**Background**

Water, food and chemical laboratories still titrate acidity and chloride by hand, which ties an analyst to the bench. They need an automatic potentiometric titrator with its own burette. It doses titrant into a stirred sample, follows the electrode voltage and finds the end point.

**Goals**

- Deliver 10 mL from one filling, within 0.025 mL after calibration, in increments of 0.5 µL or finer.
- Deliver or refill the full 10 mL in 75 s or less.
- Take samples of 50 to 100 mL, stirred at up to 1,000 rpm.
- Read glass electrodes over 1,800 mV either way.
- Let the user change the sample cup with the electrodes in place. Electrodes and dosing tip rise together with one hand, at 20 N or less, and stay where they are left.
- Let the user take the burette off for cleaning without tools.
- Keep spilt sample and leaking titrant away from the mains parts.

**Constraints**

- 1,500 a year. Factory cost €700 or less, with tooling spread over five years.
- Bench space: 550 mm wide with the titrant bottle, 350 mm deep without rear plugs, 650 mm high with everything raised. 10 kg or less when empty.
- Mates with: GL45 bottle necks and caps (1 L); two electrodes with 12 x 120 mm shafts and 16 mm heads, and a slim temperature probe; M6 flat-bottom fittings on 2.5 mm tube; a mains lead with a C13 connector; BNC and 4 mm electrode plugs; USB and RS-232.
- Titrants: acids, alkalis and silver nitrate, in water or ethanol. Silver nitrate must be kept from light. Line pressure reaches 2 bar when a tip crusts.
- Room at 5 to 40 °C, 220 V, 50 Hz. The housing is wiped with ethanol.

# The design

**Ten millilitres, and what they push against**

The volume error decides the dosing principle. 0.025 mL in 10 mL is 0.25 %, and a peristaltic hose drifts as it wears, so I choose a piston in a glass cylinder.

The bore is a trade between height and force. A 10 mm bore needs 127 mm of stroke, about 80 mm more than I would like, and that length appears twice, once in the drive and once in the glass. A 25 mm bore needs only 20 mm, but 2 bar then pushes back with 98 N before any seal friction, and 0.1 mm of play is worth 49 µL. At 16.5 mm the area is 214 mm², so 48 mm of travel gives 10.3 mL and 2 bar gives 43 N. With seal friction I allow 100 N.

A bought stepper with a Tr8 x 2 screw is rated at 180 N. With 3,200 microsteps a turn, one step is 2/3,200 x 214 = 0.13 µL. The screw locks itself, so pressure can't push the piston back.

A screw in line with the piston would have to run up inside the push rod or take another 50 mm of height. I set it 19 mm in front and let a crosspiece carry the push rod. The offset makes a couple of 100 N x 19 mm = 1.9 N m. Four bronze bushes on two 8 mm rods take it over a length of 25 mm. The crosspiece is 430 stainless because it is magnetic, which gives the inductive end sensors their full range. They trip 1 mm before the hard stops.

The piston head is PTFE. An O-ring inside its skirt presses two lips outward, so they follow the bore as the PTFE shrinks in the cold. The piston rod ends in a button that slides sideways into a T-slot in the push rod. That lets the burette come off by hand once its threaded ring is undone. The price is 0.1 mm of play in the slot, or 21 µL, plus the play in the nut. The controller runs this out into the bottle after each filling, before the valve turns.

**Two ports and one cylinder**

Pinch valves would be cheap, but closing 5 mm of 1.5 mm bore displaces 9 µL, against increments of 0.5 µL. A flat rotor displaces nothing as it turns. Mine is PEEK, with a lapped face that turns on a PTFE block. Two grooves at right angles join the cylinder to the delivery port or, 90° on, to the bottle, and midway both are shut.

A spring of 3 mm wire presses the rotor with about 350 N. On roughly 165 mm² of face that is 2.1 MPa, ten times the liquid's pressure. I estimate 0.4 N m to turn it, and the bought gear motor gives 0.9 N m. PTFE creeps under bolts, so the block's eight screws clamp steel spacers and not the block itself.

On its way to the cup, titrant meets only glass, fluoropolymers, FFKM rings and PEEK. A red tube round the cylinder, an amber bottle, black tubes and a black tip protect silver nitrate.

The dosing tip should be fine, so that sample doesn't diffuse into it. A 0.5 mm bore, 150 mm long, costs 0.16 bar for water at 10 mL a minute. At 0.25 mm it would be sixteen times that, over the 2 bar.

**A cup that hangs from the electrodes**

With a separate 112 mm stirrer, bottle, housing and stirrer take 101 + 300 + 112 = 513 mm even when they touch. The 37 mm left would have to hold the gaps and the stand, so the stirrer goes inside the housing. Its magnets turn 7 mm below the stir bar, through platform and glass.

The electrode head slides on a 30 mm column. A clamp screw would need a second hand and would drop the glassware if left loose. Instead, a sprung acetal shoe presses the column with about 43 N. Two rubbing faces at friction 0.14 give 12 N. With some 4.8 N of head, electrodes and full cup, that is about 17 N up, and the head stays put. A plain pin in a keyway aims the head and ends its 90 mm lift.

The cup hangs from the head in a split acetal ring, 1.5 mm above the platform. Tightening the cup ring drives the split ring into a cone and locks it under the glass rim, with 0.7 mm of overlap. Half a turn back frees it. Two of the five sockets are counterbored 21 mm deep, which brings a 120 mm electrode to 13.5 mm above the cup's floor, clear of the bar. A 50 mL sample stands 29 mm deep.

**Wet above, mains below**

The stirrer stands in a niche whose wall is part of the body moulding. Spills run off a lip under the cover into the niche and out through three 10 mm holes in the floor, of which the stirrer's foot leaves the outer edges open. The motor lead enters high up, through a grommet. Under the burette, a trough catches what passes the piston and drains it through a hose.

The chassis is earthed, and a bought 12 V, 25 W supply, raised on two sawn aluminium bars, feeds the main board. The electrode buffers and a 16-bit converter sit on an isolated board under a steel shield. A 2.048 V bias on the reference electrode leaves room for 1,800 mV both ways.

**Making 1,500 a year**

Five years mean 7,500 sets, which carries moulds for the outside: ABS shells with 3 mm walls and sides drafted by 0.75 to 1°, flame-retardant where they enclose the mains. A cast inner frame would add another tool. The cost aim turns me to sheet and bar: a 2 mm galvanised chassis, laser-cut and bent once, and a drive of two 4 mm aluminium plates, joined by sawn rods and carried on sawn pillars.

Most of the burette's metalwork is turned from stainless, because it sits in drips. The valve block is milled. The cylinder is drawn tube, polished inside. Keypads are pressed silicone over steel snap domes. Motors, supply, display, sensors and inlet are bought.

Assembly starts with the drive, whose travel is checked on its own. It goes onto the chassis with boards and supply, and the chassis goes into the body. Stirrer, fascia and cover follow. The piston is then hooked in and the finished burette lowered over it. Stand, cup, bottle and tubes come last, and then calibration by weighing dosed water.

**Where it stands against the brief**

- 10 mL a filling: not shown yet. 48 mm of travel gives 10.26 mL, of which the slot's play takes 0.02 mL. The nut's play and the sensors' spread may take 0.24 mL more, or 1.1 mm of travel, and have to be worked out before release. Within 0.025 mL: to be tested. 0.02 mm on the bore is already 25 µL, so calibration has to take out the mean.
- Increments: met as commanded, 0.13 µL. How evenly the motor follows its microsteps is to be tested.
- 10 mL in 75 s: to be tested. 55 s needs only 26 rpm.
- Samples of 50 to 100 mL: met, the cup holds 175 mL to the brim. 1,000 rpm: to be tested.
- 1,800 mV either way, and running from 220 V, 50 Hz: to be tested.
- Cup change with electrodes in place: to be tested. With the head up and the cup on the platform, the rim passes 11.5 mm under the bulbs, and 10.5 mm where the cup crosses the platform's edge. A lift of 80 mm would leave 1.5 and 0.5 mm, and an electrode 1 mm too long would touch, glass against glass.
- One hand, 20 N: about 17 N by estimate, to be tested, since it rests on friction.
- Burette off without tools: met, its ring and fittings unscrew by hand. Opening it afterwards takes keys and a screwdriver.
- Liquids away from the mains: spills drain outside, to be tested. Titrant that clings to the push rod can pass the trough's 0.1 to 0.4 mm gap and wet the drive. That stays open until a wiper ring, which isn't in the model yet, closes the gap. The supply and inlet don't lie below it. But titrant can spread over the flat chassis, where a puddle stands up to about 4 mm deep, so two crossbars lift the supply by 6 mm. Silicone sealant under them keeps titrant from creeping up beside the screws. On posts like the main board's the supply could rock, since its only two screws lie in one line. Whether it stays cool there has to be tested.
- Size: met, 473 mm wide with bottle, 317 mm deep and about 580 mm high at the tube's loop with the head raised, against 550, 350 and 650 mm.
- 10 kg: to be weighed. The chassis, the heaviest sheet part, is about 1.2 kg.
- Interfaces: the sizes match, except for the temperature probe's, which isn't known yet. How two electrodes hang in the cup is to be tested. Play in the socket lets the shaft swing up to 3.1 mm at the bulb. The cup is therefore 46 mm wide inside at the foot, which leaves 0.8 mm. At 37.4 mm the wall would be only 0.2 mm away before any play. 50 mL still covers the bulbs, and by 4.5 mm the dosing tip, which ends 24.5 mm above the floor. Neighbouring sockets are 15.9 mm apart, so 16 mm heads can't stand side by side. The temperature probe can hang in the 7.2 mm hole in the middle, but its shaft must be 126 to 147 mm long to reach a 50 mL sample and clear the bar. The buyer has yet to be asked for its size.
- Titrants, 2 bar and 5 to 40 °C: to be tested, above all the lips in the cold and creep of the PTFE seat. Ethanol on ABS: to be tested.
- Silver nitrate kept from light: met in bottle, cylinder, tubes and tip. Translucent tubes would let light in, so these are black FEP and the tip is black PFA. The price is that they hide air bubbles.
- €700: not costed. Parts, labour and a 7,500th of the tooling have to be priced and added up first. The catalogue drive and the tool-free chassis and frame serve it.

design.py (build123d, millimetres) builds the pieces and their assembly, and ends with product, the parts list, where each made piece names the folder of its shop programs. Its other words: bodies: what moves as one, the first standing still; joins: how the copies of a body hold; joints: a tree, each at 0 in the pose drawn; after: joints that move first; holds_by: the pair that keeps a setting, or hand, or load; lifts_off: kept on by its weight, or free to be pulled out; stops: copies that meet at the end of a range; couples: gears, screws, belts and cables; followers: pushed along until they touch; springs: their two ends; cables: drawn only; order: each copy with the way it comes from, and how far; show: about six seconds of the product at work; comes_out: pulls right out; bends: pressed aside as the other moves; in_place: wound, tied or threaded where it sits; limbs: a latch, tab or flap that bends as part of its piece; yearly: how many are made in a year; spec: the ratings, loads, sizes and flows of such a product. Part 1 of 3:

FILE: design.py
"""Automatic potentiometric titrator with a 10 mL piston burette."""
from functools import cache
from math import asin, atan2, cos, degrees, hypot, radians, sin, sqrt, tan

from build123d import *


# ---- housing; the shells share the product's origin
HALF, DEPTH, FLOOR, WALL, DRAFT = 150, 192, 4, 3, 0.75
FILLET, THIN_FILLET, RIB_FILLET, SHUT_OFF = 1.5, 1.2, 0.75, 4  # radii inside the mouldings, and the lean of edges at which a mould shuts
COVER_FRONT, COVER_TOP, COVER_SKIRT, CROWN_END = 152, 165, 14, 100
RAMP = [(30, 158), (100, 169.3), (DEPTH + 4, 175.3)]  # y, z of the raised left half
WELL_R, WELL_FLOOR = 43, 160
SLOPE, FASCIA_TOP, FASCIA_SKIRT, CHIN_Y = 25, 136, 13, -40
LIP = [(0, -129), (35, -127.2), (70, -121.8), (105, -112.5), (130, -105.6), (143, -105), (156, -105)]  # x, and down the slope
TOWERS = [(x, y, top) for x in (-133, 133) for y, top in ((17, 134.5), (175, 144))]
TAB_TOP = 137.5
FEET = [(side * x, y) for side in (-1, 1) for x, y in ((138, -26), (117, 181))]
NICHE_R, NICHE_T, DRIP_LIP, GROMMET_Z = 58.5, 1.8, 5, 136  # the wall that shuts the stirrer out of the housing
FASCIA_SCREWS, FASCIA_SEAT = [(-35, -118), (35, -118)], 20  # under the lip
REAR_GAP = (-85, 118, 30)  # left, right and sill of the opening for the sockets
FACE = Location((0, 0, FASCIA_TOP), (SLOPE, 0, 0))

# ---- controls, in the plane of the fascia
SCREEN_Y, SCREEN, BEZEL, PANE = -64, (121, 67), (138, 81), (130, 73, 1.5)
DISPLAY_DEEP, KEYS_DEEP, PCB = 13, 7.5, 1.6
DISPLAY_SCREWS = [(x, SCREEN_Y + y) for x in (-62, 62) for y in (-41.5, 41.5)]
LEFT_PAD = [(-129.5, -26), (-129.5, -90.5), (-106, -99), (-72.5, -99), (-72.5, -26)]
RIGHT_PAD = [(74.5, -27), (74.5, -98), (106, -98), (106, -27)]
LEFT_KEYS = [(-118.3 + 17.3 * i, -34.5 - 13.5 * j, 15.5, 11.5) for j in range(4) for i in range(3)] + [(-111.5, -88, 15, 9.5), (-89, -89, 24, 12.5)]
RIGHT_KEYS = [(93.5, -36.5 - 12.8 * j, 16, 10.8) for j in range(5)]
LEFT_BOARD = [(-141, -15), (-141, -98), (-90, -111), (-68, -111), (-68, -15)]
RIGHT_BOARD = [(68, -15), (68, -109), (100, -109), (118, -98), (118, -15)]
LEFT_SCREWS, RIGHT_SCREWS = [(-136, -30), (-136, -86), (-78, -19.5), (-78, -106)], [(90, -20), (90, -104.5), (113, -62)]
DOME_D, DOME_T, DOME_RISE, TAPE = 8, 0.05, 0.25, (13, 5, 0.05)  # a snap dome under each key, and the tape that holds it on its pads
KEY_PLAY, KEY_PLACES = 0.2, [key[:2] for key in LEFT_KEYS + RIGHT_KEYS]
NUB_Z = DOME_RISE + DOME_T + TAPE[2] + KEY_PLAY - KEYS_DEEP
NUB = [(1, NUB_Z), (2.3, NUB_Z + 0.8), (2.5, -0.7)]

# ---- chassis and electrics
SHEET, CHASSIS_Z, CHASSIS_HALF, CHASSIS_FRONT, PANEL_Y, PANEL_TOP = 2, 11, 120, -35, 186.5, 152
DECK = CHASSIS_Z + SHEET
CHASSIS_NOTCH = (48, 35, 161)  # left, front and back of the room for the stirrer
CHASSIS_SCREWS, CLINCH_D = [(x, y) for x in (-100, 100) for y in (-22, 14, 172)], 5.4
MAIN_AT, MAIN, MAIN_SCREWS = (0, -5), (184, 56), [(x, y) for x in (-87, 0, 87) for y in (-23, 23)]
INPUT_AT, INPUT, INPUT_SCREWS = (87, 82), (60, 58), [(x, y) for x in (-25, 25) for y in (-24, 24)]
SHIELD_T, SHIELD_W, SHIELD_SPAN, SHIELD_H, SHIELD_EAR = 0.8, 62, 66, 23.5, 12
SHIELD_SCREWS = [(0, s * (SHIELD_SPAN / 2 + 7)) for s in (-1, 1)]
SUPPLY_AT, SUPPLY_BAR = (19, 90), (51, 12, 6)  # two bars lift the supply above liquid on the chassis
SUPPLY_SCREWS = [(SUPPLY_AT[0], SUPPLY_AT[1] + y) for y in (-27.5, 27.5)]
TERMINALS = [(32, 11.8 - 7.62 * k) for k in range(5)]  # on the supply: live, neutral, earth, minus, plus
INLET_AT, INLET_CUT, EARTH_AT = (25, 65), (27.5, 47.5), (-3, 150)
ROCKER_AT, TILT, ROCKER_STEM = (0, 14, 2), 9, (2.5, 10)  # the switch's pivot in the inlet; the stem's half width and length
BLADE_DEEP, BLADE_TILT, BLADE_POST = 13, 15, 2  # the switch's contact blade, under the pivot
PLUNGER_R, PLUNGER_H, ROCKER_SPRING = 1.5, 7, (2.8, 0.4, 8)  # the spring's outside, wire and fitted length
PLUNGER_DEEP = (BLADE_DEEP * cos(radians(BLADE_TILT)) - PLUNGER_R) / cos(radians(TILT + BLADE_TILT)) + PLUNGER_R - PLUNGER_H  # of its back, under the pivot
BNC_AT, JACK_AT, PROBE_AT, USB_AT, SERIAL_AT = [(76, 93), (98, 93)], (76, 71), (98, 71), (-15, 50), (-55, 50)
BNC_HOLE, SERIAL_CUT, SERIAL_PITCH = (9.7, 4), (20.5, 11.4), 25  # 3/8-32 BNC: diameter, and flat from the centre; DE-9 to IEC 60807
VENTS = [(x, 120) for x in range(-70, 41, 10)]

# ---- burette and valve
BX, BY, SPAN = -66, 75, 58  # the cylinder's axis; the valve stands SPAN behind it
VY = BY + SPAN
BORE, STROKE, LEAD, SWITCH = 16.5, 50, 2, 90  # 10.3 mL between the sensors, which trip 1 before each stop
GLASS_D, SEAL_R = 20, BORE / 2 + 0.04  # the piston's lips in the polished bore
MOUTH, SPIGOT_R, SPIGOT_H = (0.4, 1.2), BORE / 2 - 0.1, 5  # lead-in at both ends of the glass; the block's spigot stands clear in it
GUARD_Z, PISTON_Z, GLASS_Z, BLOCK_Z, RING_Z, HOOD_Z = 171, 186, 180, 264, 165, 259
BLOCK_H, LOBE, HOOD_R, HOOD_H, WAIST, GASKET_T, CLAMP_T = 11, 21.2, 23.5, 22, 45.5, 0.5, 1.5
PORT_X, PORT_D, PORT_TOP, PORT_DEEP, WAY = 12, 9, 14, 7, 1.5  # M6 flat-bottom ports, in bosses
GUARD_PCR, SLEEVE_PCR, SPACER, SPACER_HOLE, HOOD_SCREW_Z = 15.5, 13.5, (4.4, 0.6), 4.5, BLOCK_Z + BLOCK_H / 2
CORD, GLAND, GLAND_R = 1.5, (2, 1.15), 3  # O-ring cord; width and depth of its grooves
WINDOW_W, WINDOW_H, WINDOW_Z, WINDOW_R = 32, 65, 44.5, 5
GUARD_OUT = [(20.2, 0), (21, 0.8), (21, 3), (24, 3), (24, 6), (21, 6), (21, 93)]
GUARD_IN = [(19, 0), (19, 11), (18.46, 11), (18.46, 12.6), (18.25, 12.6), (18.25, 83), (10.25, 83), (10.25, 93)]
SOCKET_OUT = [(28, 0), (28, 32), (24.5, 32), (24.5, 35), (26, 35), (26, 41), (25, 42)]
SOCKET_IN, SOCKET_PCR = [(21.05, 0), (21.05, 41.3), (21.7, 42)], 24.5
SOCKET_GLAND = (26.9, 27.3, 3.4)  # root, height and width of the groove for the O-ring that seals the cover
KEY_PIN_R, KEY_NOTCH = 23.1, (2.05, 21.8)  # a pin in the socket and a notch in the guard aim the valve at its drive
PISTON_H, SKIRT_H, SKIRT_R, SKIRT_T, PISTON_RING_Z = 22, 8, 7.2, 0.75, 4  # an O-ring presses the thin skirt and its two lips outward
PISTON_OUT = [(SKIRT_R + SKIRT_T, 0), *[(r, z + dz) for z in (PISTON_RING_Z - 1.2, PISTON_RING_Z + 1.2) for r, dz in ((SKIRT_R + SKIRT_T, -1), (SEAL_R, -0.25), (SEAL_R, 0.25), (SKIRT_R + SKIRT_T, 1))],
              (SKIRT_R + SKIRT_T, SKIRT_H), (SPIGOT_R, SKIRT_H + 0.5), (SPIGOT_R, PISTON_H - 0.5), (SPIGOT_R - 0.5, PISTON_H)]
PISTON_IN = [(SKIRT_R + 0.25, 0), (SKIRT_R, 0.8), (SKIRT_R, SKIRT_H)]
STEM, PISTON_TAP = 22, SKIRT_H + 11  # the rod stands STEM out of the head, so that a full burette's button hooks in below the guard; the head is tapped to PISTON_TAP
PISTON_ROD = [(3.9, 0), (3.9, 2.9), (2, 2.9), (2, 6.2), (5, 6.2), (5, STEM), (7.15, STEM), *[(r, STEM + SKIRT_H + z) for r, z in ((7.15, 0), (2.3, 0), (2.3, 1.6), (3, 1.6), (3, 8.6), (2.3, 9.3))]]
PISTON_GLAND = (5.6, STEM + PISTON_RING_Z, 2.7)
SLEEVE_Z, COUPLING_Z, SPINDLE_Z, ROTOR_Z, PIN_HOLE, WASHER_T = 224, 210, 216.5, 259, 1.98, 1.6
SLEEVE_OUT = [(14, 0), (14, 22), (16.5, 25), (16.5, 40)]
SLEEVE_IN = [(4.05, 0), (4.05, 4), (8.5, 4), (8.5, 40)]
SPINDLE, SPINDLE_FLAT = [(3.6, 0), (3.98, 0.4), (3.98, 39.5), (8.2, 39.5), (8.2, 42.5)], (3.2, 6.5)
COUPLING = [(11.5, 0), (14, 2.5), (14, 13), (13.5, 13.5)]
ROTOR_R, ROTOR_FACE, ROTOR_H, WAY_R, GRUB_Z = 8.35, 7.6, 5, 5, 9.8  # the spring's 350 N bear on this small face with 2.1 MPa
BLADE, BLADE_SLOT, BLADE_Y, BLADE_LEAD = (3, 6), (12.8, 3.5, 5), 1.5, 0.8  # off centre, so that the valve couples one way only
SHAFT = [(7, 0), (7, 18), (5.5, 18), (5.5, 63), (5, 63), (5, 78.2), (4.2, 79)]
SHAFT_Z, CAP_RING_Z, FLAG_Z, HUB_SCREW_Z, FLAG_AT, STOP_R = 135, 67, 6.3, 11.5, 45, 16
TRIP, OVERRUN = 7, 6  # degrees: a sensor sees the flag so far before its centre and stops the valve; the stop pins stand so far beyond

# ---- piston drive
MOTOR_Z, TOP_Z, PLATE, CROSS_Z, CROSS_H = 49, 128, 4, 59.5, 12
SCREW_Y, MOTOR_PITCH, NUT_PITCH = -19, 31, 16  # places from here on are measured from the cylinder's axis
RODS, PILLARS = [(-36, -10), (36, -10)], [(x, y) for x in (-46, 46) for y in (-43, 85)]
CROSS, CROSS_Y = (92, 40), -11
BUSH_HOLE, BUSH_BORE, BUSH_FLANGE = 12, 8.03, CROSS_Z - MOTOR_Z - PLATE  # the bore closes to 8 in the press; the flange is the stroke's hard stop
BUSH = [(7.5, 0), (7.5, BUSH_FLANGE), (BUSH_HOLE / 2 + 0.02, BUSH_FLANGE), (BUSH_HOLE / 2 + 0.02, 11.3), (5.8, 12)]
ROD_H, PILLAR_H, PUSH_H = TOP_Z - MOTOR_Z - PLATE, TOP_Z - DECK, 98.5
T_SLOT = [(8.4, 3, 3), (4.4, 3, 0)]  # width, height, and depth under the rod's end
DRAIN, END_SENSOR, SENSOR_R, SENSOR_HOLE = (-8, 13.5), (24, 4), 25, 13
GEAR_SCREWS = [(-13.42, 0.75), (13.42, 0.75), (0, -22.5)]

# ---- stirrer, stand and cup
SX, SY, STIRRER_R, STIRRER_SEAM, DISH_Z, THIN = 111, 98, 56, 149, 167, 2.5
STIRRER_TOWERS, STIRRER_SCREWS, STIR_PLATE_Z, MAGNET_X, HUB = [(0, -38), (0, 38)], [(-35, 0), (22, 0)], 150, 7.5, (5, 2.5)
CX, CY, BRACKET_Z, KNOB_X, ARM_Z, LIFT = 158.5, 171, 185, -42, 308, 90
REACH, ARM_AT = hypot(SX - CX, SY - CY), degrees(atan2(SY - CY, SX - CX))
COLUMN_D, ARM_BORE, COLUMN_H, TUBE_D, TUBE_H, BRAKE_Z = 30, 30.4, 211, 34, 79, -12
KEYWAY, KEYWAY_Z, FOOT_NOTCH, PEG_Z = (LIFT + 0.8, 6.2), ARM_Z + BRAKE_Z - BRACKET_Z + LIFT / 2 - 0.5, 8, 106
KEY_SCREW = [(2.6, 11.5), (3, 11.9), (3, 15.4), (3.4, 15.4), (4, 16), (4, 18.45), (3.3, 18.45), (3.3, 19.95), (5.5, 19.95), (5.5, 22.2)]  # radius, and distance from the column's axis
KEY_SLOT, SHOE = 1, [(1.2, 0), (3.4, 2.2), (3.4, 9)]  # the column cams the shoe back by its cone as the arm goes on
BRAKE_SPRING, VALVE_SPRING = (6.4, 1.1, 14), (16, 3, 24.8)  # outside, wire and fitted length
ARM_POCKETS = [(19.8, 26.2), (28, 38.2), (40, 45.6)]  # under the bridge; the ribs between them guide and seat the brake spring
SOCKETS, SOCKET_R, SOCKET_D, NOTCH_AT, HOLDER_Z, HOLDER_H = 5, 13.5, 12.4, -25, 283, 42  # sockets for 12 x 120 electrodes
DEEP_SOCKETS, HEAD_D, HEAD_DEEP = (0, 2), 16.2, 21  # in these a 16 mm head sinks until the bulb is 13.5 over the cup's floor
TIP_SOCKET, TIP_SEAT, TIP_LEAD = 3, 10.4, (0.4, 1.2)  # the seat of the tip holder's O-ring has a lead-in of 18 degrees
TIP_AT = NOTCH_AT + TIP_SOCKET * 360 / SOCKETS
CUP_Z, CUP_RING_Z, CLAMP_Z, TIP_HOLDER_Z, TIP_Z, TIP_PORT, TIP_GRIP = 168.5, 252, 256, 281.5, 195, 63.5, 43
TIP_H, TIP_WALL = TIP_HOLDER_Z + TIP_PORT - TIP_Z, 1.25
CUP_OUT = [(0, 0), (24.5, 0, 3), (27.3, 92), (28, 92.7, 0.8), (28, 95.5, 1), (25.8, 95.5)]
CUP_IN = [(0, 2), (23, 2, 2), (25.8, 95.5)]
CLAMP_R, CLAMP_EDGE, CLAMP_CONE = 29.6, 4.5, 25  # where the spacer's cone meets the clamping ring, and its slope
SPACER_FLAT, CAP_FLAT = 30.3, 12.2  # flats that keep the gates' scars clear of cup ring and column
TIP_HOLDER, TIP_GLAND = [(4.6, 0), (5.1, 0.8), (5.1, 4), (6.2, 4), (6.53, 41.5), (5.1, 42.5), (5.1, 76.5)], (4, 2.2, 2)  # it tapers as its socket does

# ---- bottle: GL45 neck and cap
BOTTLE_X, BOTTLE_Y, RIM = -243.5, 91, 225
BOTTLE_OUT = [(0, 0), (50.5, 0, 10), (50.5, 149, 45), (21.5, 192, 6), (21.5, 195.5), (24.5, 197, 1.5), (24.5, 200, 1), (22.5, 201), (22.5, RIM, 1), (15, RIM)]
BOTTLE_IN = [(0, 4), (47.5, 4, 7), (47.5, 148, 42), (18, 191, 9), (18, 200), (15, 215), (15, RIM)]
INSERT = [(14, 0), (14.8, 1), (14.8, 8), (21, 8), (21, 10), (16.3, 10), (16.3, 17), (14.5, 19), (14.5, 26.5), (13, 28)]
DRYER_AT, SUCTION_AT, DRYER_Z, DRYER_H, DRYER_SEAT = (4, -4), (4, 9), 234, 113, 9.5
DRYER_OUT = [(3.6, 0), (3.6, 41, 3), (8.5, 47, 4), (8.5, DRYER_H)]
DRYER_IN = [(2.4, 0), (2.4, 41.5, 4), (7.3, 47.5, 3), (7.3, DRYER_H)]
HOSE_D, HOSE_BORE, FLARE, TUBE_END = 2.5, 1.5, 0.5, 31
SUCTION_LOOP = [(-66, 135, 335), (-51, 139, 368), (-44, 140, 400), (-57, 137, 419), (-86, 132, 423), (-131, 122, 414), (-179, 112, 386), (-215, 104, 346), (-234, 100, 305)]
DELIVERY_LOOP = [(-72, 129, 364), (-89, 128, 420), (-60, 124, 471), (10, 113, 489), (79, 100, 478), (111, 94, 441), (102, 95, 400)]

UP, DOWN, SUB, CUT = (0, 0, 1), (0, 0, -1), Mode.SUBTRACT, Mode.INTERSECT
BASE = (Align.CENTER, Align.CENTER, Align.MIN)


def polar(r, angle, x=0, y=0):
    return x + r * cos(radians(angle)), y + r * sin(radians(angle))


def thread(male, d, pitch, z0, z1, x=0, y=0):
    return {"male": male, "d": d, "pitch": pitch, "from": [x, y, z0], "to": [x, y, z1]}


BLOCK_SCREWS = [polar(r, a, 0, y) for r, y in ((GUARD_PCR, 0), (SLEEVE_PCR, SPAN)) for a in (45, 135, 225, 315)]
SOCKET_SCREWS = [polar(SOCKET_PCR, a) for a in (90, 210, 330)]
MOTOR_SCREWS = [(x * MOTOR_PITCH / 2, SCREW_Y + y * MOTOR_PITCH / 2) for x in (-1, 1) for y in (-1, 1)]
STOP_AT, VALVE_SENSORS = OVERRUN + degrees(asin(4 / STOP_R)), (FLAG_AT - TRIP, FLAG_AT + SWITCH + TRIP)
STOPS = [polar(STOP_R, a, 0, SPAN) for a in (FLAG_AT - STOP_AT, FLAG_AT + SWITCH + STOP_AT)]
ROTOR_PINS = [polar(5.8, a) for a in (150, 300)]  # not opposite, so that the rotor fits one way only
NICHE_DRAINS = [polar(52, a, SX, SY) for a in (120, 180, 240)]
ROCKER_WELL = ROCKER_STEM[0] * cos(radians(TILT)) + ROCKER_STEM[1] * sin(radians(TILT))
PEG_X = HALF - (140 - PEG_Z) * tan(radians(DRAFT))
SENSOR_SCREWS = [(END_SENSOR[0], END_SENSOR[1] + SENSOR_HOLE)] + [polar(SENSOR_R + SENSOR_HOLE, a, 0, SPAN) for a in VALVE_SENSORS]
TIP_X, TIP_Y = polar(SOCKET_R, TIP_AT, SX, SY)
PORT_Z = BLOCK_Z + PORT_TOP - PORT_DEEP
DELIVERY_ENDS = [(BX + PORT_X, VY, PORT_Z), (TIP_X, TIP_Y, TIP_HOLDER_Z + TIP_PORT)]
THREADS = {
    "Socket": [thread(True, 52, 2, 42, 35)], "Retaining ring": [thread(False, 52, 2, 0, 11)],
    "Guard": [thread(False, 38, 1, 0, 11)], "Locking screw": [thread(True, 38, 1, 10.5, 0)],
    "Piston head": [thread(False, 6, 1, SKIRT_H, PISTON_TAP)], "Piston rod": [thread(True, 6, 1, PISTON_ROD[-1][1], PISTON_ROD[-3][1])],
    "Valve block": [thread(False, 6, 1, PORT_TOP, PORT_TOP - 5.5, x, SPAN) for x in (-PORT_X, PORT_X)],
    "Tip holder": [thread(False, 6, 1, TIP_HOLDER[-1][1], TIP_PORT + 1.5)], "Fitting": [thread(True, 6, 1, 1.5, 13)],
    "Arm": [thread(True, 64, 2, -44, -33, REACH)], "Cup ring": [thread(False, 64, 2, 22.5, 11)],
    "Key screw": [thread(True, 8, 1, KEY_SCREW[3][1], KEY_SCREW[5][1])], "Bottle": [thread(True, 45, 4, RIM - 1, RIM - 18)], "Bottle cap": [thread(False, 45, 4, 0, 21)]}


# ---------------------------------------------------------------- common shapes
def turned(profile):
    """A body of revolution from (r, z) points; a third number rounds that corner."""
    with BuildPart() as body:
        with BuildSketch(Plane.XZ) as section:
            Polygon(*[p[:2] for p in profile], align=None)
            for r, z, radius in [p for p in profile if len(p) == 3]:
                fillet(section.vertices().sort_by_distance((r, z))[0], radius)
        revolve(axis=Axis.Z)
    return body.part


def solid(profile):
    return turned([(0, profile[0][1]), *profile, (0, profile[-1][1])])


def cone(r, z0, z1, draft=0.0):
    """Radius r at z0, narrowing toward z1 by the draft."""
    return solid([(r, z0), (r - abs(z1 - z0) * tan(radians(draft)), z1)])


def slab(x0, x1, y0, y1, z0, z1, draft=0.0, r=0):
    """A block with these sides at z0, narrowing toward z1 by the draft."""
    with BuildPart() as body:
        with BuildSketch(Plane.XY.offset(z0)), Locations(((x0 + x1) / 2, (y0 + y1) / 2)):
            RectangleRounded(x1 - x0, y1 - y0, r) if r else Rectangle(x1 - x0, y1 - y0)
        extrude(amount=z1 - z0, taper=draft)
    return body.part


def pad(corners, r, grow=0):
    with BuildSketch() as shape:
        Polygon(*corners, align=None)
        fillet(shape.vertices(), r)
        if grow:
            offset(amount=grow)
    return shape.sketch


def flutes(count, r, z0, z1, radius, draft):
    """Grip grooves round a wall of radius r at z0 that narrows toward z1."""
    groove = Pos(r + radius / 2, 0, z0) * Rot(0, -draft if z1 > z0 else draft, 0) * cone(radius, 0, z1 - z0, -0.6)
    return [Rot(0, 0, 360 * k / count) * groove for k in range(count)]


def eased(room, r, mouth):
    """The room in a moulding with its sharp corners rounded, but for those at the height of its mouth."""
    corners = []
    for edge in room.edges():
        point = edge @ 0.5
        normals = [face.normal_at(point) for face in room.faces() if edge in face.edges()]
        if abs(point.Z - mouth) > 0.1 and normals[0].get_angle(normals[-1]) > 45 and not room.is_inside(point + (normals[0] - normals[-1]) * 0.1):
            corners.append(edge)
    return room.fillet(r, corners)


def tower(z0, top):
    """A hollow screw tower, and the room in it for screw and driver."""
    root = 7.3 + (top - z0) * tan(radians(0.6))
    post = solid([(root + FILLET, z0 - 1), (root + FILLET, z0), (root, z0, THIN_FILLET), (7.3, top)])
    return post, eased(cone(4.9, top - THIN, z0 - 9, -0.6), THIN_FILLET, z0 - 9) + cone(2, top - THIN, top + 1)


def boss(z0, z1, screw):
    """A boss from its root z0 to z1, cored for a thread-forming screw."""
    return cone(screw + 0.2, z1, z0, -0.6) - cone(0.4 * screw + 0.03, z1, z0, 0.5)


def tapped(d, core, z0, z1, z2):
    """A hole from z0, threaded to z1 and drilled to z2."""
    return solid([(d / 2, z0), (d / 2, z1), (core / 2, z1), (core / 2, z2)])


def gland(root, z, width):
    """The room that an O-ring's groove takes from a shaft."""
    return Pos(0, 0, z - width / 2) * tube(2 * root + 6, 3, width)


# ---------------------------------------------------------------- housing
def tub(inset, low):
    lean = 30 * tan(radians(DRAFT))
    return slab(inset - HALF - lean, HALF + lean - inset, -HALF, DEPTH + lean - inset, 170, low, DRAFT)


@cache
def crown(drop):
    """All that lies under the cover's curved top, lowered by drop."""
    with BuildPart() as body:
        with BuildSketch(Plane.YZ):
            with BuildLine():
                flat = Line((DEPTH + 60, COVER_TOP - drop), (CROWN_END, COVER_TOP - drop))
                arc = TangentArc(flat @ 1, (0, COVER_FRONT - drop), tangent=(-1, 0))
                Polyline(arc @ 1, (-60, COVER_FRONT - drop - 16), (-60, -60), (DEPTH + 60, -60), flat @ 0)
            make_face()
        extrude(amount=HALF + 60, both=True)
    return body.part


@cache
def nose(inset):
    """The bowed lip and the hollow chin under it."""
    with BuildPart() as body:
        for x, v in [(-x, v) for x, v in LIP[:0:-1]] + LIP:
            y, z = v * cos(radians(SLOPE)), FASCIA_TOP + v * sin(radians(SLOPE))
            lip, foot = Vector(y + 0.3 + inset, z - 19 + inset / 2), Vector(CHIN_Y + 0.6 * inset, FLOOR + inset)
            with BuildSketch(Plane.YZ.offset(x)):
                with BuildLine():
                    SagittaArc(lip, foot, 6.5 + inset / 5)
                    Polyline(foot, (20, foot.Y), (20, 160), (lip.X - (160 - lip.Y) * tan(radians(1)), 160), lip)
                make_face()
        loft()
    return body.part


def stirrer_cone(grow, low):
    return cone(STIRRER_R + grow + 0.2, STIRRER_SEAM + 20, low, 0.55)


def niche_wall():
    low, high = ((COVER_TOP - COVER_SKIRT - z) * tan(radians(0.5)) for z in (0, 180))
    return Pos(SX, SY) * turned([(NICHE_R - low, 0), (NICHE_R + NICHE_T + low, 0), (NICHE_R + NICHE_T + high, 180), (NICHE_R - high, 180)])


def rear_gap():
    left, right, sill = REAR_GAP
    return slab(left - 2, right + 2, DEPTH - 20, DEPTH + 20, 170, sill, SHUT_OFF)


def make_body(drilled=True):
    rooms = eased(tub(WALL, FLOOR + WALL), FILLET, 170) - niche_wall()  # spills round the platform run down inside this wall, and out through the floor
    with BuildPart() as body:
        add(tub(0, FLOOR))
        add(crown(COVER_SKIRT), mode=CUT)
        split(bisect_by=Plane.XZ, keep=Keep.BOTTOM)
        add([eased(room, RIB_FILLET, 170) for room in rooms.solids()], mode=SUB)
        add(rear_gap(), mode=SUB)
        with Locations((SX, SY)):
            add(stirrer_cone(0.3, FLOOR + WALL), mode=SUB)
        with Locations(NICHE_DRAINS):
            add(cone(5, 0, FLOOR + WALL), mode=SUB)
        for x, y, top in TOWERS:
            with Locations((x, y)):
                post, room = tower(FLOOR + WALL, top)
                add(post)
                add(room, mode=SUB)
        with Locations([p for p in CHASSIS_SCREWS if p[1] > 0]):
            add(cone(4.5, FLOOR + WALL, CHASSIS_Z, 1))
            add(cone(2.4, CHASSIS_Z, 0, 1), mode=SUB)
        with Locations([(SX + x, SY + y) for x, y in STIRRER_SCREWS]):
            add(cone(2, 0, CHASSIS_Z), mode=SUB)
        with Locations((BX + DRAIN[0], BY + DRAIN[1])):
            add(cone(3.5, 0, CHASSIS_Z), mode=SUB)
        if drilled:  # for the stirrer lead's grommet and the stand's peg
            add([Pos(SX, SY - NICHE_R, GROMMET_Z) * Rot(90, 0, 0) * cone(2.5, -1, 4), Pos(PEG_X, CY, PEG_Z) * RADIAL * cone(2.05, -4, 1)], mode=SUB)
    return body.part


def screw_pocket(at, grow):
    """The room under the lip for a fascia screw and its driver or, grown, the wall round it."""
    x, y, z = (FACE * Pos(*at, -FASCIA_SEAT - THIN)).position
    with BuildPart() as pocket:
        add(slab(x - 3.4 - grow, x + 3.4 + grow, y - 3.4 - grow, y + 11 + grow, z + 12, z - 25, -0.6, 3.3 + grow))
        split(bisect_by=Plane(FACE).offset(grow - FASCIA_SEAT - THIN), keep=Keep.BOTTOM)
    return pocket.part


def make_front_shell(drilled=True):
    room = eased(nose(WALL) & tub(WALL, 0), FILLET, 160) - [screw_pocket(p, THIN) for p in FASCIA_SCREWS]
    with BuildPart() as shell:
        add(nose(0) & tub(0, 0))
        split(bisect_by=Plane.XZ)
        split(bisect_by=Plane(FACE).offset(-FASCIA_SKIRT), keep=Keep.BOTTOM)
        add(eased(room, THIN_FILLET, 160), mode=SUB)
        with Locations([p for p in CHASSIS_SCREWS if p[1] < 0]):
            add(cone(4.5, FLOOR + WALL - 1, CHASSIS_Z, 1))
            add(cone(2.4, CHASSIS_Z, 0, 1), mode=SUB)
        for p in FASCIA_SCREWS:
            add(eased(screw_pocket(p, 0), 0.6, 0), mode=SUB)
            if drilled:
                add(FACE * Pos(p) * cone(1.6, -FASCIA_SEAT - THIN - 1, -FASCIA_SEAT + 1), mode=SUB)
    return shell.part


def fascia_form(inset):
    """The fascia's outside or, inset, the room under it."""
    low = -FASCIA_SKIRT - inset
    with BuildPart() as body:
        with BuildSketch(Plane.XY.offset(low)):
            Polygon((inset - HALF + 1.1, -150), (HALF - 1.1 - inset, -150), (HALF - 0.1 - inset, 30), (inset - HALF + 0.1, 30), align=None)
        extrude(amount=-inset - low, taper=1)
        add(FACE.inverse() * nose(inset), mode=CUT)
    return body.part


def make_fascia():
    upright = FACE.inverse()
    with BuildPart() as fascia:
        add(fascia_form(0))
        add(upright * (slab(-160, 160, 0, 40, 100, 170) - slab(-146, 146, -1, 4, 100, 170)), mode=SUB)
        add(eased(fascia_form(WALL), FILLET, -FASCIA_SKIRT - WALL), mode=SUB)
        for x, y, top in TOWERS[::2]:  # tabs, clamped between tower and cover
            add(upright * slab(x - 7, x + 7, 3.5, y + 7, top, TAB_TOP))
            with Locations((upright * Pos(x, y, (top + TAB_TOP) / 2)).position):
                add(cone(2.5, -4, 4, 1), mode=SUB)
        with Locations((0, SCREEN_Y)):
            add(slab(-BEZEL[0] / 2, BEZEL[0] / 2, -BEZEL[1] / 2, BEZEL[1] / 2, 0, 1.2, 15))
            add(slab(-SCREEN[0] / 2 - 4, SCREEN[0] / 2 + 4, -SCREEN[1] / 2 - 4, SCREEN[1] / 2 + 4, 1.2, -2, 51.3), mode=SUB)
            add(slab(-SCREEN[0] / 2, SCREEN[0] / 2, -SCREEN[1] / 2, SCREEN[1] / 2, 0, -WALL), mode=SUB)
        with BuildSketch():
            add([pad(LEFT_PAD, 4, 0.2), pad(RIGHT_PAD, 4, 0.2)])
        extrude(amount=-WALL, mode=SUB)
        with Locations(DISPLAY_SCREWS):
            add(boss(-WALL, -DISPLAY_DEEP, 2.9))
        with Locations(FASCIA_SCREWS):
            add(boss(-WALL, -FASCIA_SEAT, 2.9))
        with Locations(LEFT_SCREWS + RIGHT_SCREWS):
            add(boss(-WALL, -KEYS_DEEP, 2.2))
            add(cone(0.91, -KEYS_DEEP, -2, 0.5), mode=SUB)
    return fascia.part


def cover_form(inset):
    """The cover's outside or, inset, the room under it."""
    with BuildPart() as ramp:
        with BuildSketch(Plane.YZ):
            with BuildLine():
                arc = ThreePointArc(*[(y, z - inset) for y, z in RAMP])
                Polyline(arc @ 1, (RAMP[2][0], 150 - inset), (RAMP[0][0], 150 - inset), arc @ 0)
            make_face()
        extrude(amount=HALF + 5, both=True)
        split(bisect_by=Plane((3 - 1.15 * inset, 0, COVER_TOP), z_dir=(-cos(radians(30)), 0, -sin(radians(30)))))
        if inset:
            fillet(ramp.edges().filter_by(GeomType.ELLIPSE), FILLET)
    with BuildPart() as well:
        with BuildSketch(Plane.XY.offset(WELL_FLOOR - inset + 20)), Locations((BX, VY / 2)):
            SlotCenterToCenter(VY, 2 * (WELL_R + inset + 20 * tan(radians(2))), rotation=90)
        extrude(amount=-20, taper=2)
        if not inset:
            fillet(well.edges().group_by(Axis.Z)[0], FILLET)
    with BuildPart() as body:
        add(crown(inset))
        add(ramp.part)
        add(slab(inset - HALF - 0.3, HALF + 0.3 - inset, inset - 0.1, DEPTH + 0.4 - inset, 130, 180, 1), mode=CUT)
        add(well.part, mode=SUB)
        with Locations((SX, SY)):
            add(stirrer_cone(0.3 + inset, 120), mode=SUB)
    return body.part


def make_cover():
    with BuildPart() as cover:
        add(cover_form(0))
        add(crown(COVER_SKIRT), mode=SUB)
        add(eased(cover_form(WALL), FILLET, 130), mode=SUB)
        for x, y, top in TOWERS:
            add(Pos(x, y) * boss(176, max(top, TAB_TOP), 3.5) & cover_form(WALL / 2))
        with Locations((BX, BY)):
            add(cone(33.3, WELL_FLOOR, WELL_FLOOR + 1.2, 20))
            add([cone(28.8, 150, 170, -0.6), cone(29.7, WELL_FLOOR - WALL, WELL_FLOOR, 35)], mode=SUB)
        lip = Pos(SX, SY) * turned([(NICHE_R - 1.85, 140), (NICHE_R - 0.5, 140), (NICHE_R - 0.35, 153), (NICHE_R - 2, 153)])
        add((lip & tub(WALL + 0.3, FLOOR) & crown(COVER_SKIRT)) - crown(COVER_SKIRT + DRIP_LIP))  # it drips inside the body's wall
        add(slab(CX - 16.5, CX - 14, CY - 11.3, CY + 11.3, COVER_TOP, COVER_TOP + 5, 3))  # key for the bracket
        with Locations((BX, VY)):
            add(cone(19.95, 150, 170), mode=SUB)
        with Locations((CX + KNOB_X, CY)):
            add(cone(2.75, 150, 170), mode=SUB)
    return cover.part


def make_keypad(outline, keys):
    """A silicone mat: each key is a skin over a pocket, with a nub over its dome."""
    with BuildPart() as mat:
        with BuildSketch(Plane.XY.offset(-KEYS_DEEP)):
            add(pad(outline, 4, 2.5))
        extrude(amount=KEYS_DEEP - WALL)
        with BuildSketch(Plane.XY.offset(-WALL)):
            add(pad(outline, 4))
        extrude(amount=WALL + 0.3)
        for z, amount, less, mode in ((-KEYS_DEEP, KEYS_DEEP - 0.7, 0, SUB), (0.3, 0.7, 0.8, Mode.ADD)):
            with BuildSketch(Plane.XY.offset(z)):
                for x, y, w, h in keys:
                    with Locations((x, y)):
                        RectangleRounded(w - less, h - less, 1)
            extrude(amount=amount, mode=mode)
        with Locations([key[:2] for key in keys]):
            add(solid(NUB))
    return mat.part


def dome_form(lift):
    """All that lies under a dome's hollow face, raised by lift."""
    r = DOME_D / 2
    with BuildPart() as body:
        with BuildSketch(Plane.XZ):
            with BuildLine():
                arc = TangentArc((0, DOME_RISE + lift), (r, lift), tangent=(1, 0))
                Polyline(arc @ 1, (r, -1), (0, -1), arc @ 0)
            make_face()
        revolve(axis=Axis.Z)
    return body.part


def make_key_dome():
    """Its rim stands on a ring pad, and its crown snaps through onto the pad in the middle."""
    with BuildPart() as dome:
        add(dome_form(DOME_T))
        add(dome_form(0), mode=SUB)
    return dome.part


def make_key_tape():
    length, width, thick = TAPE
    with BuildPart() as tape:
        Box(length, width, thick, align=BASE)
        add([dome_form(DOME_T + thick), cone(DOME_D / 2 + thick, 0, DOME_T + thick)])
        add(dome_form(DOME_T), mode=SUB)
        Box(length, width, 1, align=BASE, mode=CUT)
    return tape.part


def make_left_keypad():
    return make_keypad(LEFT_PAD, LEFT_KEYS)


def make_right_keypad():
    with BuildPart() as mat:
        add(make_keypad(RIGHT_PAD, RIGHT_KEYS))
        with BuildSketch(Plane.XY.offset(0.3)), Locations([(x - 12.5, y) for x, y, _, _ in RIGHT_KEYS]):
            RegularPolygon(3, 3, rotation=180)  # arrows toward the screen
        extrude(amount=0.4)
    return mat.part


def plate(outline, thickness, holes=()):
    """A flat piece; holes are (diameter, places)."""
    with BuildPart() as piece:
        with BuildSketch():
            add(outline)
            for d, places in holes:
                with Locations(places):
                    Circle(d / 2, mode=SUB)
        extrude(amount=thickness)
    return piece.part


def make_pane():
    return plate(RectangleRounded(*PANE[:2], 2), PANE[2])


def make_left_key_board():
    return plate(pad(LEFT_BOARD, 2), PCB, [(2.7, LEFT_SCREWS)])


def make_right_key_board():
    return plate(pad(RIGHT_BOARD, 2), PCB, [(2.7, RIGHT_SCREWS)])


def make_main_board():
    return plate(RectangleRounded(*MAIN, 2), PCB, [(3.2, MAIN_SCREWS)])


def make_input_board():
    return plate(RectangleRounded(*INPUT, 2), PCB, [(3.2, INPUT_SCREWS)])


def moved(places, at):
    return [(at[0] + x, at[1] + y) for x, y in places]


CHASSIS_HOLES = [(4.2, moved(MAIN_SCREWS, MAIN_AT)), (4.5, moved(PILLARS, (BX, BY))), (3.4, SUPPLY_SCREWS), (7, moved([DRAIN], (BX, BY))), (CLINCH_D, CHASSIS_SCREWS), (4, [EARTH_AT])]
PANEL_HOLES = [(4.2, moved(INPUT_SCREWS, INPUT_AT)), (3, moved(SHIELD_SCREWS, INPUT_AT)), (BNC_HOLE[0], BNC_AT), (8.1, [JACK_AT, PROBE_AT]), (16.1, [USB_AT])]
SERIAL_POSTS = [(-SERIAL_PITCH / 2, 0), (SERIAL_PITCH / 2, 0)]


def panel_cutouts():
    with BuildSketch() as cutouts:
        for d, places in PANEL_HOLES:
            with Locations(places):
                Circle(d / 2)
        with Locations(moved(BNC_AT, (BNC_HOLE[1] + 1, 0))):
            Rectangle(2, 10, mode=SUB)
        with Locations(INLET_AT):
            RectangleRounded(*INLET_CUT, 1)
        with Locations(SERIAL_AT):
            RectangleRounded(*SERIAL_CUT, 2)
            SlotCenterToCenter(SERIAL_PITCH, 3.1)
        with Locations(VENTS):
            SlotOverall(30, 3, rotation=90)
    return cutouts.sketch


def make_chassis():
    left, front, back = CHASSIS_NOTCH
    with BuildPart() as chassis:
        with BuildSketch(Plane.YZ) as section:
            Polygon((CHASSIS_FRONT, CHASSIS_Z), (PANEL_Y, CHASSIS_Z), (PANEL_Y, PANEL_TOP), (PANEL_Y - SHEET, PANEL_TOP), (PANEL_Y - SHEET, DECK), (CHASSIS_FRONT, DECK), align=None)
            fillet(section.vertices().sort_by_distance((PANEL_Y, CHASSIS_Z))[0], 2 * SHEET)
            fillet(section.vertices().sort_by_distance((PANEL_Y - SHEET, DECK))[0], SHEET)
        extrude(amount=CHASSIS_HALF, both=True)
        add(slab(left, HALF, front, back, 0, 20, r=5), mode=SUB)
        for d, places in CHASSIS_HOLES:
            with Locations(places):
                add(cone(d / 2, 0, 20), mode=SUB)
        with BuildSketch(Plane.XZ.offset(-PANEL_Y)):
            add(panel_cutouts())
        extrude(amount=SHEET, mode=SUB)
    return chassis.part


def make_supply_bar():
    return plate(Rectangle(*SUPPLY_BAR[:2]), SUPPLY_BAR[2], [(3.4, [(0, 0)])])


def make_shield():
    a, b, t = SHIELD_SPAN / 2, SHIELD_SPAN / 2 + SHIELD_EAR, SHIELD_T
    with BuildPart() as shield:
        with BuildSketch(Plane.YZ):
            with BuildLine():
                FilletPolyline((-b, t / 2), (-a, t / 2), (-a, SHIELD_H), (a, SHIELD_H), (a, t / 2), (b, t / 2), radius=1.5 * t)
            trace(line_width=t)
        extrude(amount=SHIELD_W / 2, both=True)
        with Locations(SHIELD_SCREWS):
            Cylinder(1.7, 4, mode=SUB)
    return shield.part


# ---------------------------------------------------------------- piston drive
STOP_HOLE = 3.97  # reamed for a press fit
TOP_HOLES = [(4.5, RODS + PILLARS + SOCKET_SCREWS), (13, [(0, 0)]), (10, [(0, SCREW_Y)]), (5, [DRAIN]), (12.3, [(0, SPAN)]), (3.4, moved(GEAR_SCREWS, (0, SPAN)))]
MOTOR_HOLES = [(4.5, RODS), (22.2, [(0, SCREW_Y)]), (3.4, MOTOR_SCREWS), (7, [DRAIN])]


def make_top_plate():
    return plate(Pos(0, 21.5) * RectangleRounded(106, 143, 5), PLATE, TOP_HOLES + [(STOP_HOLE, STOPS), (3, SENSOR_SCREWS)])


def make_motor_plate():
    return plate(Pos(0, -7.5) * RectangleRounded(86, 65, 15), PLATE, MOTOR_HOLES + [(3, SENSOR_SCREWS[:1])])


def make_rod(d, length):
    with BuildPart() as rod:
        Cylinder(d / 2, length, align=BASE)
        add([tapped(4, 3.3, 0, 10, 13), tapped(4, 3.3, length, length - 10, length - 13)], mode=SUB)
    return rod.part


def make_pillar():
    return make_rod(10, PILLAR_H)


def make_guide_rod():
    return make_rod(7.96, ROD_H)


CROSS_HOLES = [(BUSH_HOLE, RODS), (10.4, [(0, SCREW_Y)]), (5.5, [(0, 0)]), (3, [(-NUT_PITCH / 2, SCREW_Y), (NUT_PITCH / 2, SCREW_Y)])]


def make_crosspiece():
    return plate(Pos(0, CROSS_Y) * Rectangle(*CROSS), CROSS_H, CROSS_HOLES)


def make_bush():
    return turned(BUSH + [(BUSH_BORE / 2, BUSH[-1][1]), (BUSH_BORE / 2, 0)])


def make_push_rod():
    with BuildPart() as rod:
        Cylinder(6, PUSH_H, align=BASE)
        add(tapped(5, 4.2, 0, 10, 13), mode=SUB)
        for w, h, deep in T_SLOT:
            with Locations((0, 0, PUSH_H - deep - h)):
                Box(14, w, h, align=BASE, mode=SUB)
    return rod.part


def make_socket():
    with BuildPart() as socket:
        add(turned(SOCKET_OUT + SOCKET_IN[::-1]))
        with Locations(SOCKET_SCREWS):
            add(tapped(4, 3.3, 0, 9, 12), mode=SUB)
        add([gland(*SOCKET_GLAND), Pos(0, KEY_PIN_R, SOCKET_OUT[-1][1]) * cone(PIN_HOLE / 2, 0, -5)], mode=SUB)
    return socket.part


def make_drip_collar():
    with BuildPart() as collar:
        add(turned([(6.1, 0), (20.4, 0), (20.85, 38), (19.5, 38), (18.7, 1.8), (8.1, 1.8), (7.7, 30), (6.4, 30)]))
        with Locations(DRAIN):
            add(cone(2.25, 0, -14, 0.5))
            add(cone(1.3, 2, -14, 0.5), mode=SUB)
    return collar.part


# ---------------------------------------------------------------- burette and valve
def make_guard():
    with BuildPart() as guard:
        add(turned(GUARD_OUT + GUARD_IN[::-1]))
        with BuildSketch(Plane.XZ), Locations((0, WINDOW_Z)):
            RectangleRounded(WINDOW_W, WINDOW_H, WINDOW_R)
        extrude(amount=30, both=True, mode=SUB)
        with Locations(BLOCK_SCREWS[:4]):
            add(tapped(3, 2.5, 93, 84.5, 83), mode=SUB)
        add(slab(-KEY_NOTCH[0] / 2, KEY_NOTCH[0] / 2, KEY_NOTCH[1], 25, 0, 10), mode=SUB)
    return guard.part


def tube(d, wall, length):
    return turned([(d / 2 - wall, 0), (d / 2, 0), (d / 2, length), (d / 2 - wall, length)])


def make_light_shield():
    return tube(36, 2, 71)


def bore_profile():
    (wide, long), r, top = MOUTH, BORE / 2, BLOCK_Z - GLASS_Z
    return [(r + wide, 0), (r, long), (r, top - long), (r + wide, top)]


def make_cylinder():
    return turned([(GLASS_D / 2, BLOCK_Z - GLASS_Z), (GLASS_D / 2, 0), *bore_profile()])


def make_locking_screw():
    with BuildPart() as nut:  # its recess centres the glass
        add(turned([(8.6, 0), (11.2, 0), (11.3, 5), (12.9, 5), (13, 8), (16, 8), (16.2, 0), (19, 0), (19, 10.5), (18, 11), (10.25, 11), (10.15, 7.8), (8.5, 7.8)]))
        with PolarLocations(13.7, 4):  # ribs for the key
            add(slab(-3.2, 3.2, -1.1, 1.1, 8.5, 0, 1))
    return nut.part


def make_retaining_ring():
    with BuildPart() as ring:
        add(turned([(26, 0), (31, 0), (32, 0.6), (31.9, 2.5), (29.6, 3.2), (29.2, 15, 1.5), (21.4, 15), (21.3, 12), (26, 12)]))
        add(flutes(60, 29.6, 3.6, 15.5, 0.7, 2), mode=SUB)
    return ring.part


def make_piston_head():
    with BuildPart() as head:
        add(solid(PISTON_OUT))
        add([solid(PISTON_IN), tapped(6, 5, SKIRT_H, PISTON_TAP, PISTON_TAP + 1.5)], mode=SUB)
    return head.part


def make_piston_rod():
    with BuildPart() as rod:
        add(solid(PISTON_ROD))
        add(gland(*PISTON_GLAND), mode=SUB)
    return rod.part


def eight(r):
    """Two lobes of radius r over cylinder and valve, with a hollow waist."""
    side = sqrt(WAIST**2 - (SPAN / 2) ** 2)
    x, y = side * r / WAIST, SPAN / 2 * r / WAIST
    with BuildSketch() as shape:
        with BuildLine():
            ThreePointArc((-x, y), (0, -r), (x, y))
            ThreePointArc((x, y), (side - WAIST + r, SPAN / 2), (x, SPAN - y))
            ThreePointArc((x, SPAN - y), (0, SPAN + r), (-x, SPAN - y))
            ThreePointArc((-x, SPAN - y), (WAIST - r - side, SPAN / 2), (-x, y))
        make_face()
    return shape.sketch


PORTS = [(-PORT_X, SPAN), (PORT_X, SPAN)]  # suction left, delivery right
SEAT_WAYS = [(Vector(side * WAY_R, SPAN, 0), Vector(side * (PORT_X - WAY_R), 0, PORT_TOP - PORT_DEEP)) for side in (-1, 1)]  # from the seat to each port's floor
SPIGOT_GLAND = (BORE / 2 - 1.2, -SPIGOT_H / 2, GLAND[0])


def track(r):
    """An oval from the cylinder's axis to the valve's."""
    with BuildSketch() as oval, Locations((0, SPAN / 2)):
        SlotCenterToCenter(SPAN, 2 * r, rotation=90)
    return oval.sketch


def make_valve_block():
    with BuildPart() as block:
        add(plate(eight(LOBE), BLOCK_H, [(SPACER_HOLE, BLOCK_SCREWS)]))
        add(cone(SPIGOT_R, 0, -SPIGOT_H))
        add(gland(*SPIGOT_GLAND), mode=SUB)  # an O-ring seals in the glass
        with BuildSketch(Plane.XY.offset(BLOCK_H)):
            add(track(WAY / 2))
        extrude(amount=-1, mode=SUB)
        with BuildSketch(Plane.XY.offset(BLOCK_H)):  # an O-ring lies round the channel
            add(track(GLAND_R + GLAND[0] / 2))
            add(track(GLAND_R - GLAND[0] / 2), mode=SUB)
        extrude(amount=-GLAND[1], mode=SUB)
        add(Pos(0, SPAN + LOBE, BLOCK_H / 2) * Rot(90, 0, 0) * cone(1.1, 0, 9), mode=SUB)
        with Locations((0, 0), (0, SPAN)):
            add(cone(WAY / 2, -SPIGOT_H, BLOCK_H), mode=SUB)
        add([Plane(start, z_dir=way) * cone(WAY / 2, -1, way.length + 1) for start, way in SEAT_WAYS], mode=SUB)
        with Locations(PORTS):
            add(cone(PORT_D / 2, BLOCK_H, PORT_TOP))
            add(tapped(6, 5, PORT_TOP, PORT_TOP - 5.5, PORT_TOP - PORT_DEEP), mode=SUB)
    return block.part


def make_channel_gasket():
    return plate(eight(LOBE), GASKET_T, [(SPACER_HOLE, BLOCK_SCREWS), (PORT_D + 0.5, PORTS)])


def make_clamp_plate():
    return plate(eight(LOBE), CLAMP_T, [(3.4, BLOCK_SCREWS), (PORT_D + 0.5, PORTS)])


def make_block_spacer():
    """The block's screws clamp these, metal to metal, and not the PTFE."""
    return tube(*SPACER, BLOCK_H + GASKET_T)


def hood_form(inset):
    with BuildPart() as body:
        with BuildSketch():
            add(eight(HOOD_R - inset))
        extrude(amount=HOOD_H - inset, taper=0.6)
    return body.part


def make_hood(drilled=True):
    with BuildPart() as hood:
        add(hood_form(0))
        fillet(hood.edges().group_by(Axis.Z)[-1], 0.8)
        add(hood_form(1.9), mode=SUB)
        with Locations((-6, SPAN / 2), (6, SPAN / 2)):  # it stands on the clamp plate
            add(cone(2, 21, 18, 1))
        with Locations(PORTS):
            add(cone(3.3, 19, HOOD_H), mode=SUB)
        if drilled:  # a screw at the back holds it
            add(Pos(0, SPAN + HOOD_R, HOOD_SCREW_Z - HOOD_Z) * Rot(90, 0, 0) * cone(1.6, 0, 3), mode=SUB)
    return hood.part


def make_valve_sleeve():
    with BuildPart() as sleeve:
        add(turned(SLEEVE_OUT + SLEEVE_IN[::-1]))
        with PolarLocations(SLEEVE_PCR, 4, 45):
            add(tapped(3, 2.5, 40, 31.5, 29.5), mode=SUB)
    return sleeve.part

def make_rotor():
    with BuildPart() as rotor:  # one groove meets the delivery port; a quarter turn on, the other meets the suction port
        Cylinder(ROTOR_R, ROTOR_H, align=BASE)
        chamfer(rotor.edges().sort_by(Axis.Z)[-1], ROTOR_R - ROTOR_FACE)
        with BuildSketch(Plane.XY.offset(ROTOR_H)), PolarLocations(WAY_R / 2, 2, 0, 2 * SWITCH):
            SlotCenterToCenter(WAY_R, WAY)
        extrude(amount=-1, mode=SUB)
        with Locations(ROTOR_PINS):
            add(cone(1.05, 0, 2.5), mode=SUB)
    return rotor.part


def make_spindle():
    with BuildPart() as spindle:
        add(solid(SPINDLE))
        add(slab(SPINDLE_FLAT[0], 5, -4, 4, 0, SPINDLE_FLAT[1]), mode=SUB)  # for the coupling's set screw
        with Locations(ROTOR_PINS):
            add(cone(PIN_HOLE / 2, 39, 43), mode=SUB)
    return spindle.part


def make_coupling():
    with BuildPart() as coupling:
        add(solid(COUPLING))
        add(cone(4, 6.5, 14), mode=SUB)
        with BuildSketch(), Locations((0, BLADE_Y)):
            SlotOverall(*BLADE_SLOT[:2])
        extrude(amount=BLADE_SLOT[2], mode=SUB)
        add(Pos(0, 0, GRUB_Z) * Rot(0, 90, 0) * cone(2, 0, 15), mode=SUB)
    return coupling.part


def make_valve_shaft():
    top, half = SHAFT[-1][1], BLADE[0] / 2
    with BuildPart() as shaft:
        add(solid(SHAFT))
        add([cone(3.01, 0, 15), gland(SHAFT[-2][0] - GLAND[1], CAP_RING_Z, GLAND[0])], mode=SUB)
        with BuildSketch(Plane((0, BLADE_Y, top), x_dir=(0, 1, 0), z_dir=(1, 0, 0))):
            Polygon((half - BLADE_LEAD, 0), (half, -BLADE_LEAD), (half, -BLADE[1]), (8, -BLADE[1]), (8, 0), align=None)
            mirror(about=Plane.YZ)
        extrude(amount=6, both=True, mode=SUB)
        add([at(0, 0, z, FLAG_AT) * RADIAL * cone(2, 0, 8) for z in (FLAG_Z, HUB_SCREW_Z)], mode=SUB)
    return shaft.part


def make_valve_post():
    return turned([(17.8, -3), (19.85, -3), (19.85, 0), (24.5, 0), (24.4, 1.5), (13.1, 9, THIN_FILLET), (12.8, 34), (6.5, 34), (6.5, 31.8), (10.6, 31.8, THIN_FILLET), (10.9, 7.8), (17.7, 3.2, THIN_FILLET)])


def make_valve_cap():
    return turned([(14.1, 0), (16.3, 0), (16.1, 14, 1.5), (13.5, 16), (13.3, 24, 2), (5.05, 24), (5.13, 15), (7, 15), (7.1, 21.8), (11.2, 21.8), (11.4, 14.8), (13.9, 12.8)])


def make_fitting():
    with BuildPart() as fitting:  # M6 flat-bottom fitting
        add(turned([(1.3, 0), (2.35, 0), (2.4, 1.5), (3, 1.5), (3, 13), (3.2, 14.2), (5, 16), (4.8, 26.5, 0.8), (1.6, 26.5), (1.3, 2.9)]))
        add(flutes(12, 5, 16.5, 27, 0.7, 1), mode=SUB)
    return fitting.part


def make_tip_holder():
    with BuildPart() as holder:  # it stands on the deck, where an O-ring grips
        add(solid(TIP_HOLDER))
        add([gland(*TIP_GLAND), tapped(6, 5, TIP_HOLDER[-1][1], TIP_PORT + 1.5, TIP_PORT)], mode=SUB)
        add(solid([(1.85, 0), (1.85, TIP_GRIP), (1.45, TIP_GRIP), (1.45, TIP_PORT)]), mode=SUB)
    return holder.part


def make_tip():
    """A capillary, too fine for titrant and sample to change places in it."""
    return tube(3, TIP_WALL, TIP_H)


def make_tube_end():
    """A flared end of FEP tube, a little longer than its fitting."""
    return turned([(HOSE_BORE / 2, 0), (2.3, 0), (2.3, FLARE), (HOSE_D / 2, FLARE), (HOSE_D / 2, TUBE_END), (HOSE_BORE / 2, TUBE_END)])


def make_suction_tube():
    start, end = (BX - PORT_X, VY, PORT_Z + TUBE_END), (BOTTLE_X + SUCTION_AT[0], BOTTLE_Y + SUCTION_AT[1], 8)
    with BuildLine() as path:
        dip = Line((*end[:2], RIM + 40), end)
        Spline(start, *SUCTION_LOOP, dip @ 0, tangents=(UP, DOWN))
    walls = [face for d in (HOSE_D, HOSE_BORE) for face in Shell.sweep(Wire.make_circle(d / 2, Plane(start)), path.wire()).faces()]
    ends = [(Plane(p) * (Circle(HOSE_D / 2) - Circle(HOSE_BORE / 2))).face() for p in (start, end)]
    with BuildPart() as hose:
        add(Solid(Shell(walls + ends)))
        add(Pos(BX - PORT_X, VY, PORT_Z) * make_tube_end())
    return hose.part


# ---------------------------------------------------------------- stirrer
def make_stirrer_body():
    with BuildPart() as body:
        add(stirrer_cone(0, FLOOR))
        split(bisect_by=Plane.XY.offset(STIRRER_SEAM), keep=Keep.BOTTOM)
        add(slab(-70, HALF - SX - 1.3, -70, 70, 0, FLOOR + WALL), mode=SUB)  # it stands on the body's floor
        room = stirrer_cone(-THIN, FLOOR + THIN) - slab(-70, HALF - SX + 1.2, -70, 70, 0, FLOOR + WALL + THIN)
        add(eased(room, THIN_FILLET, STIRRER_SEAM + 20), mode=SUB)
        add(slab(-4, 4, -70, -50, STIRRER_SEAM, GROMMET_Z - 3, 3), mode=SUB)  # for the leads
        with Locations(STIRRER_TOWERS):
            post, room = tower(FLOOR + WALL + THIN, STIR_PLATE_Z)
            add(post)
            add(room, mode=SUB)
        with Locations(STIRRER_SCREWS):
            add(boss(FLOOR + WALL + THIN, 20, 3.5))
            add(cone(1.4, FLOOR, 10), mode=SUB)
        add(Pos(NICHE_DRAINS[1][0] - SX + 2, 0) * cone(2, FLOOR, 10), mode=SUB)  # drain
    return body.part
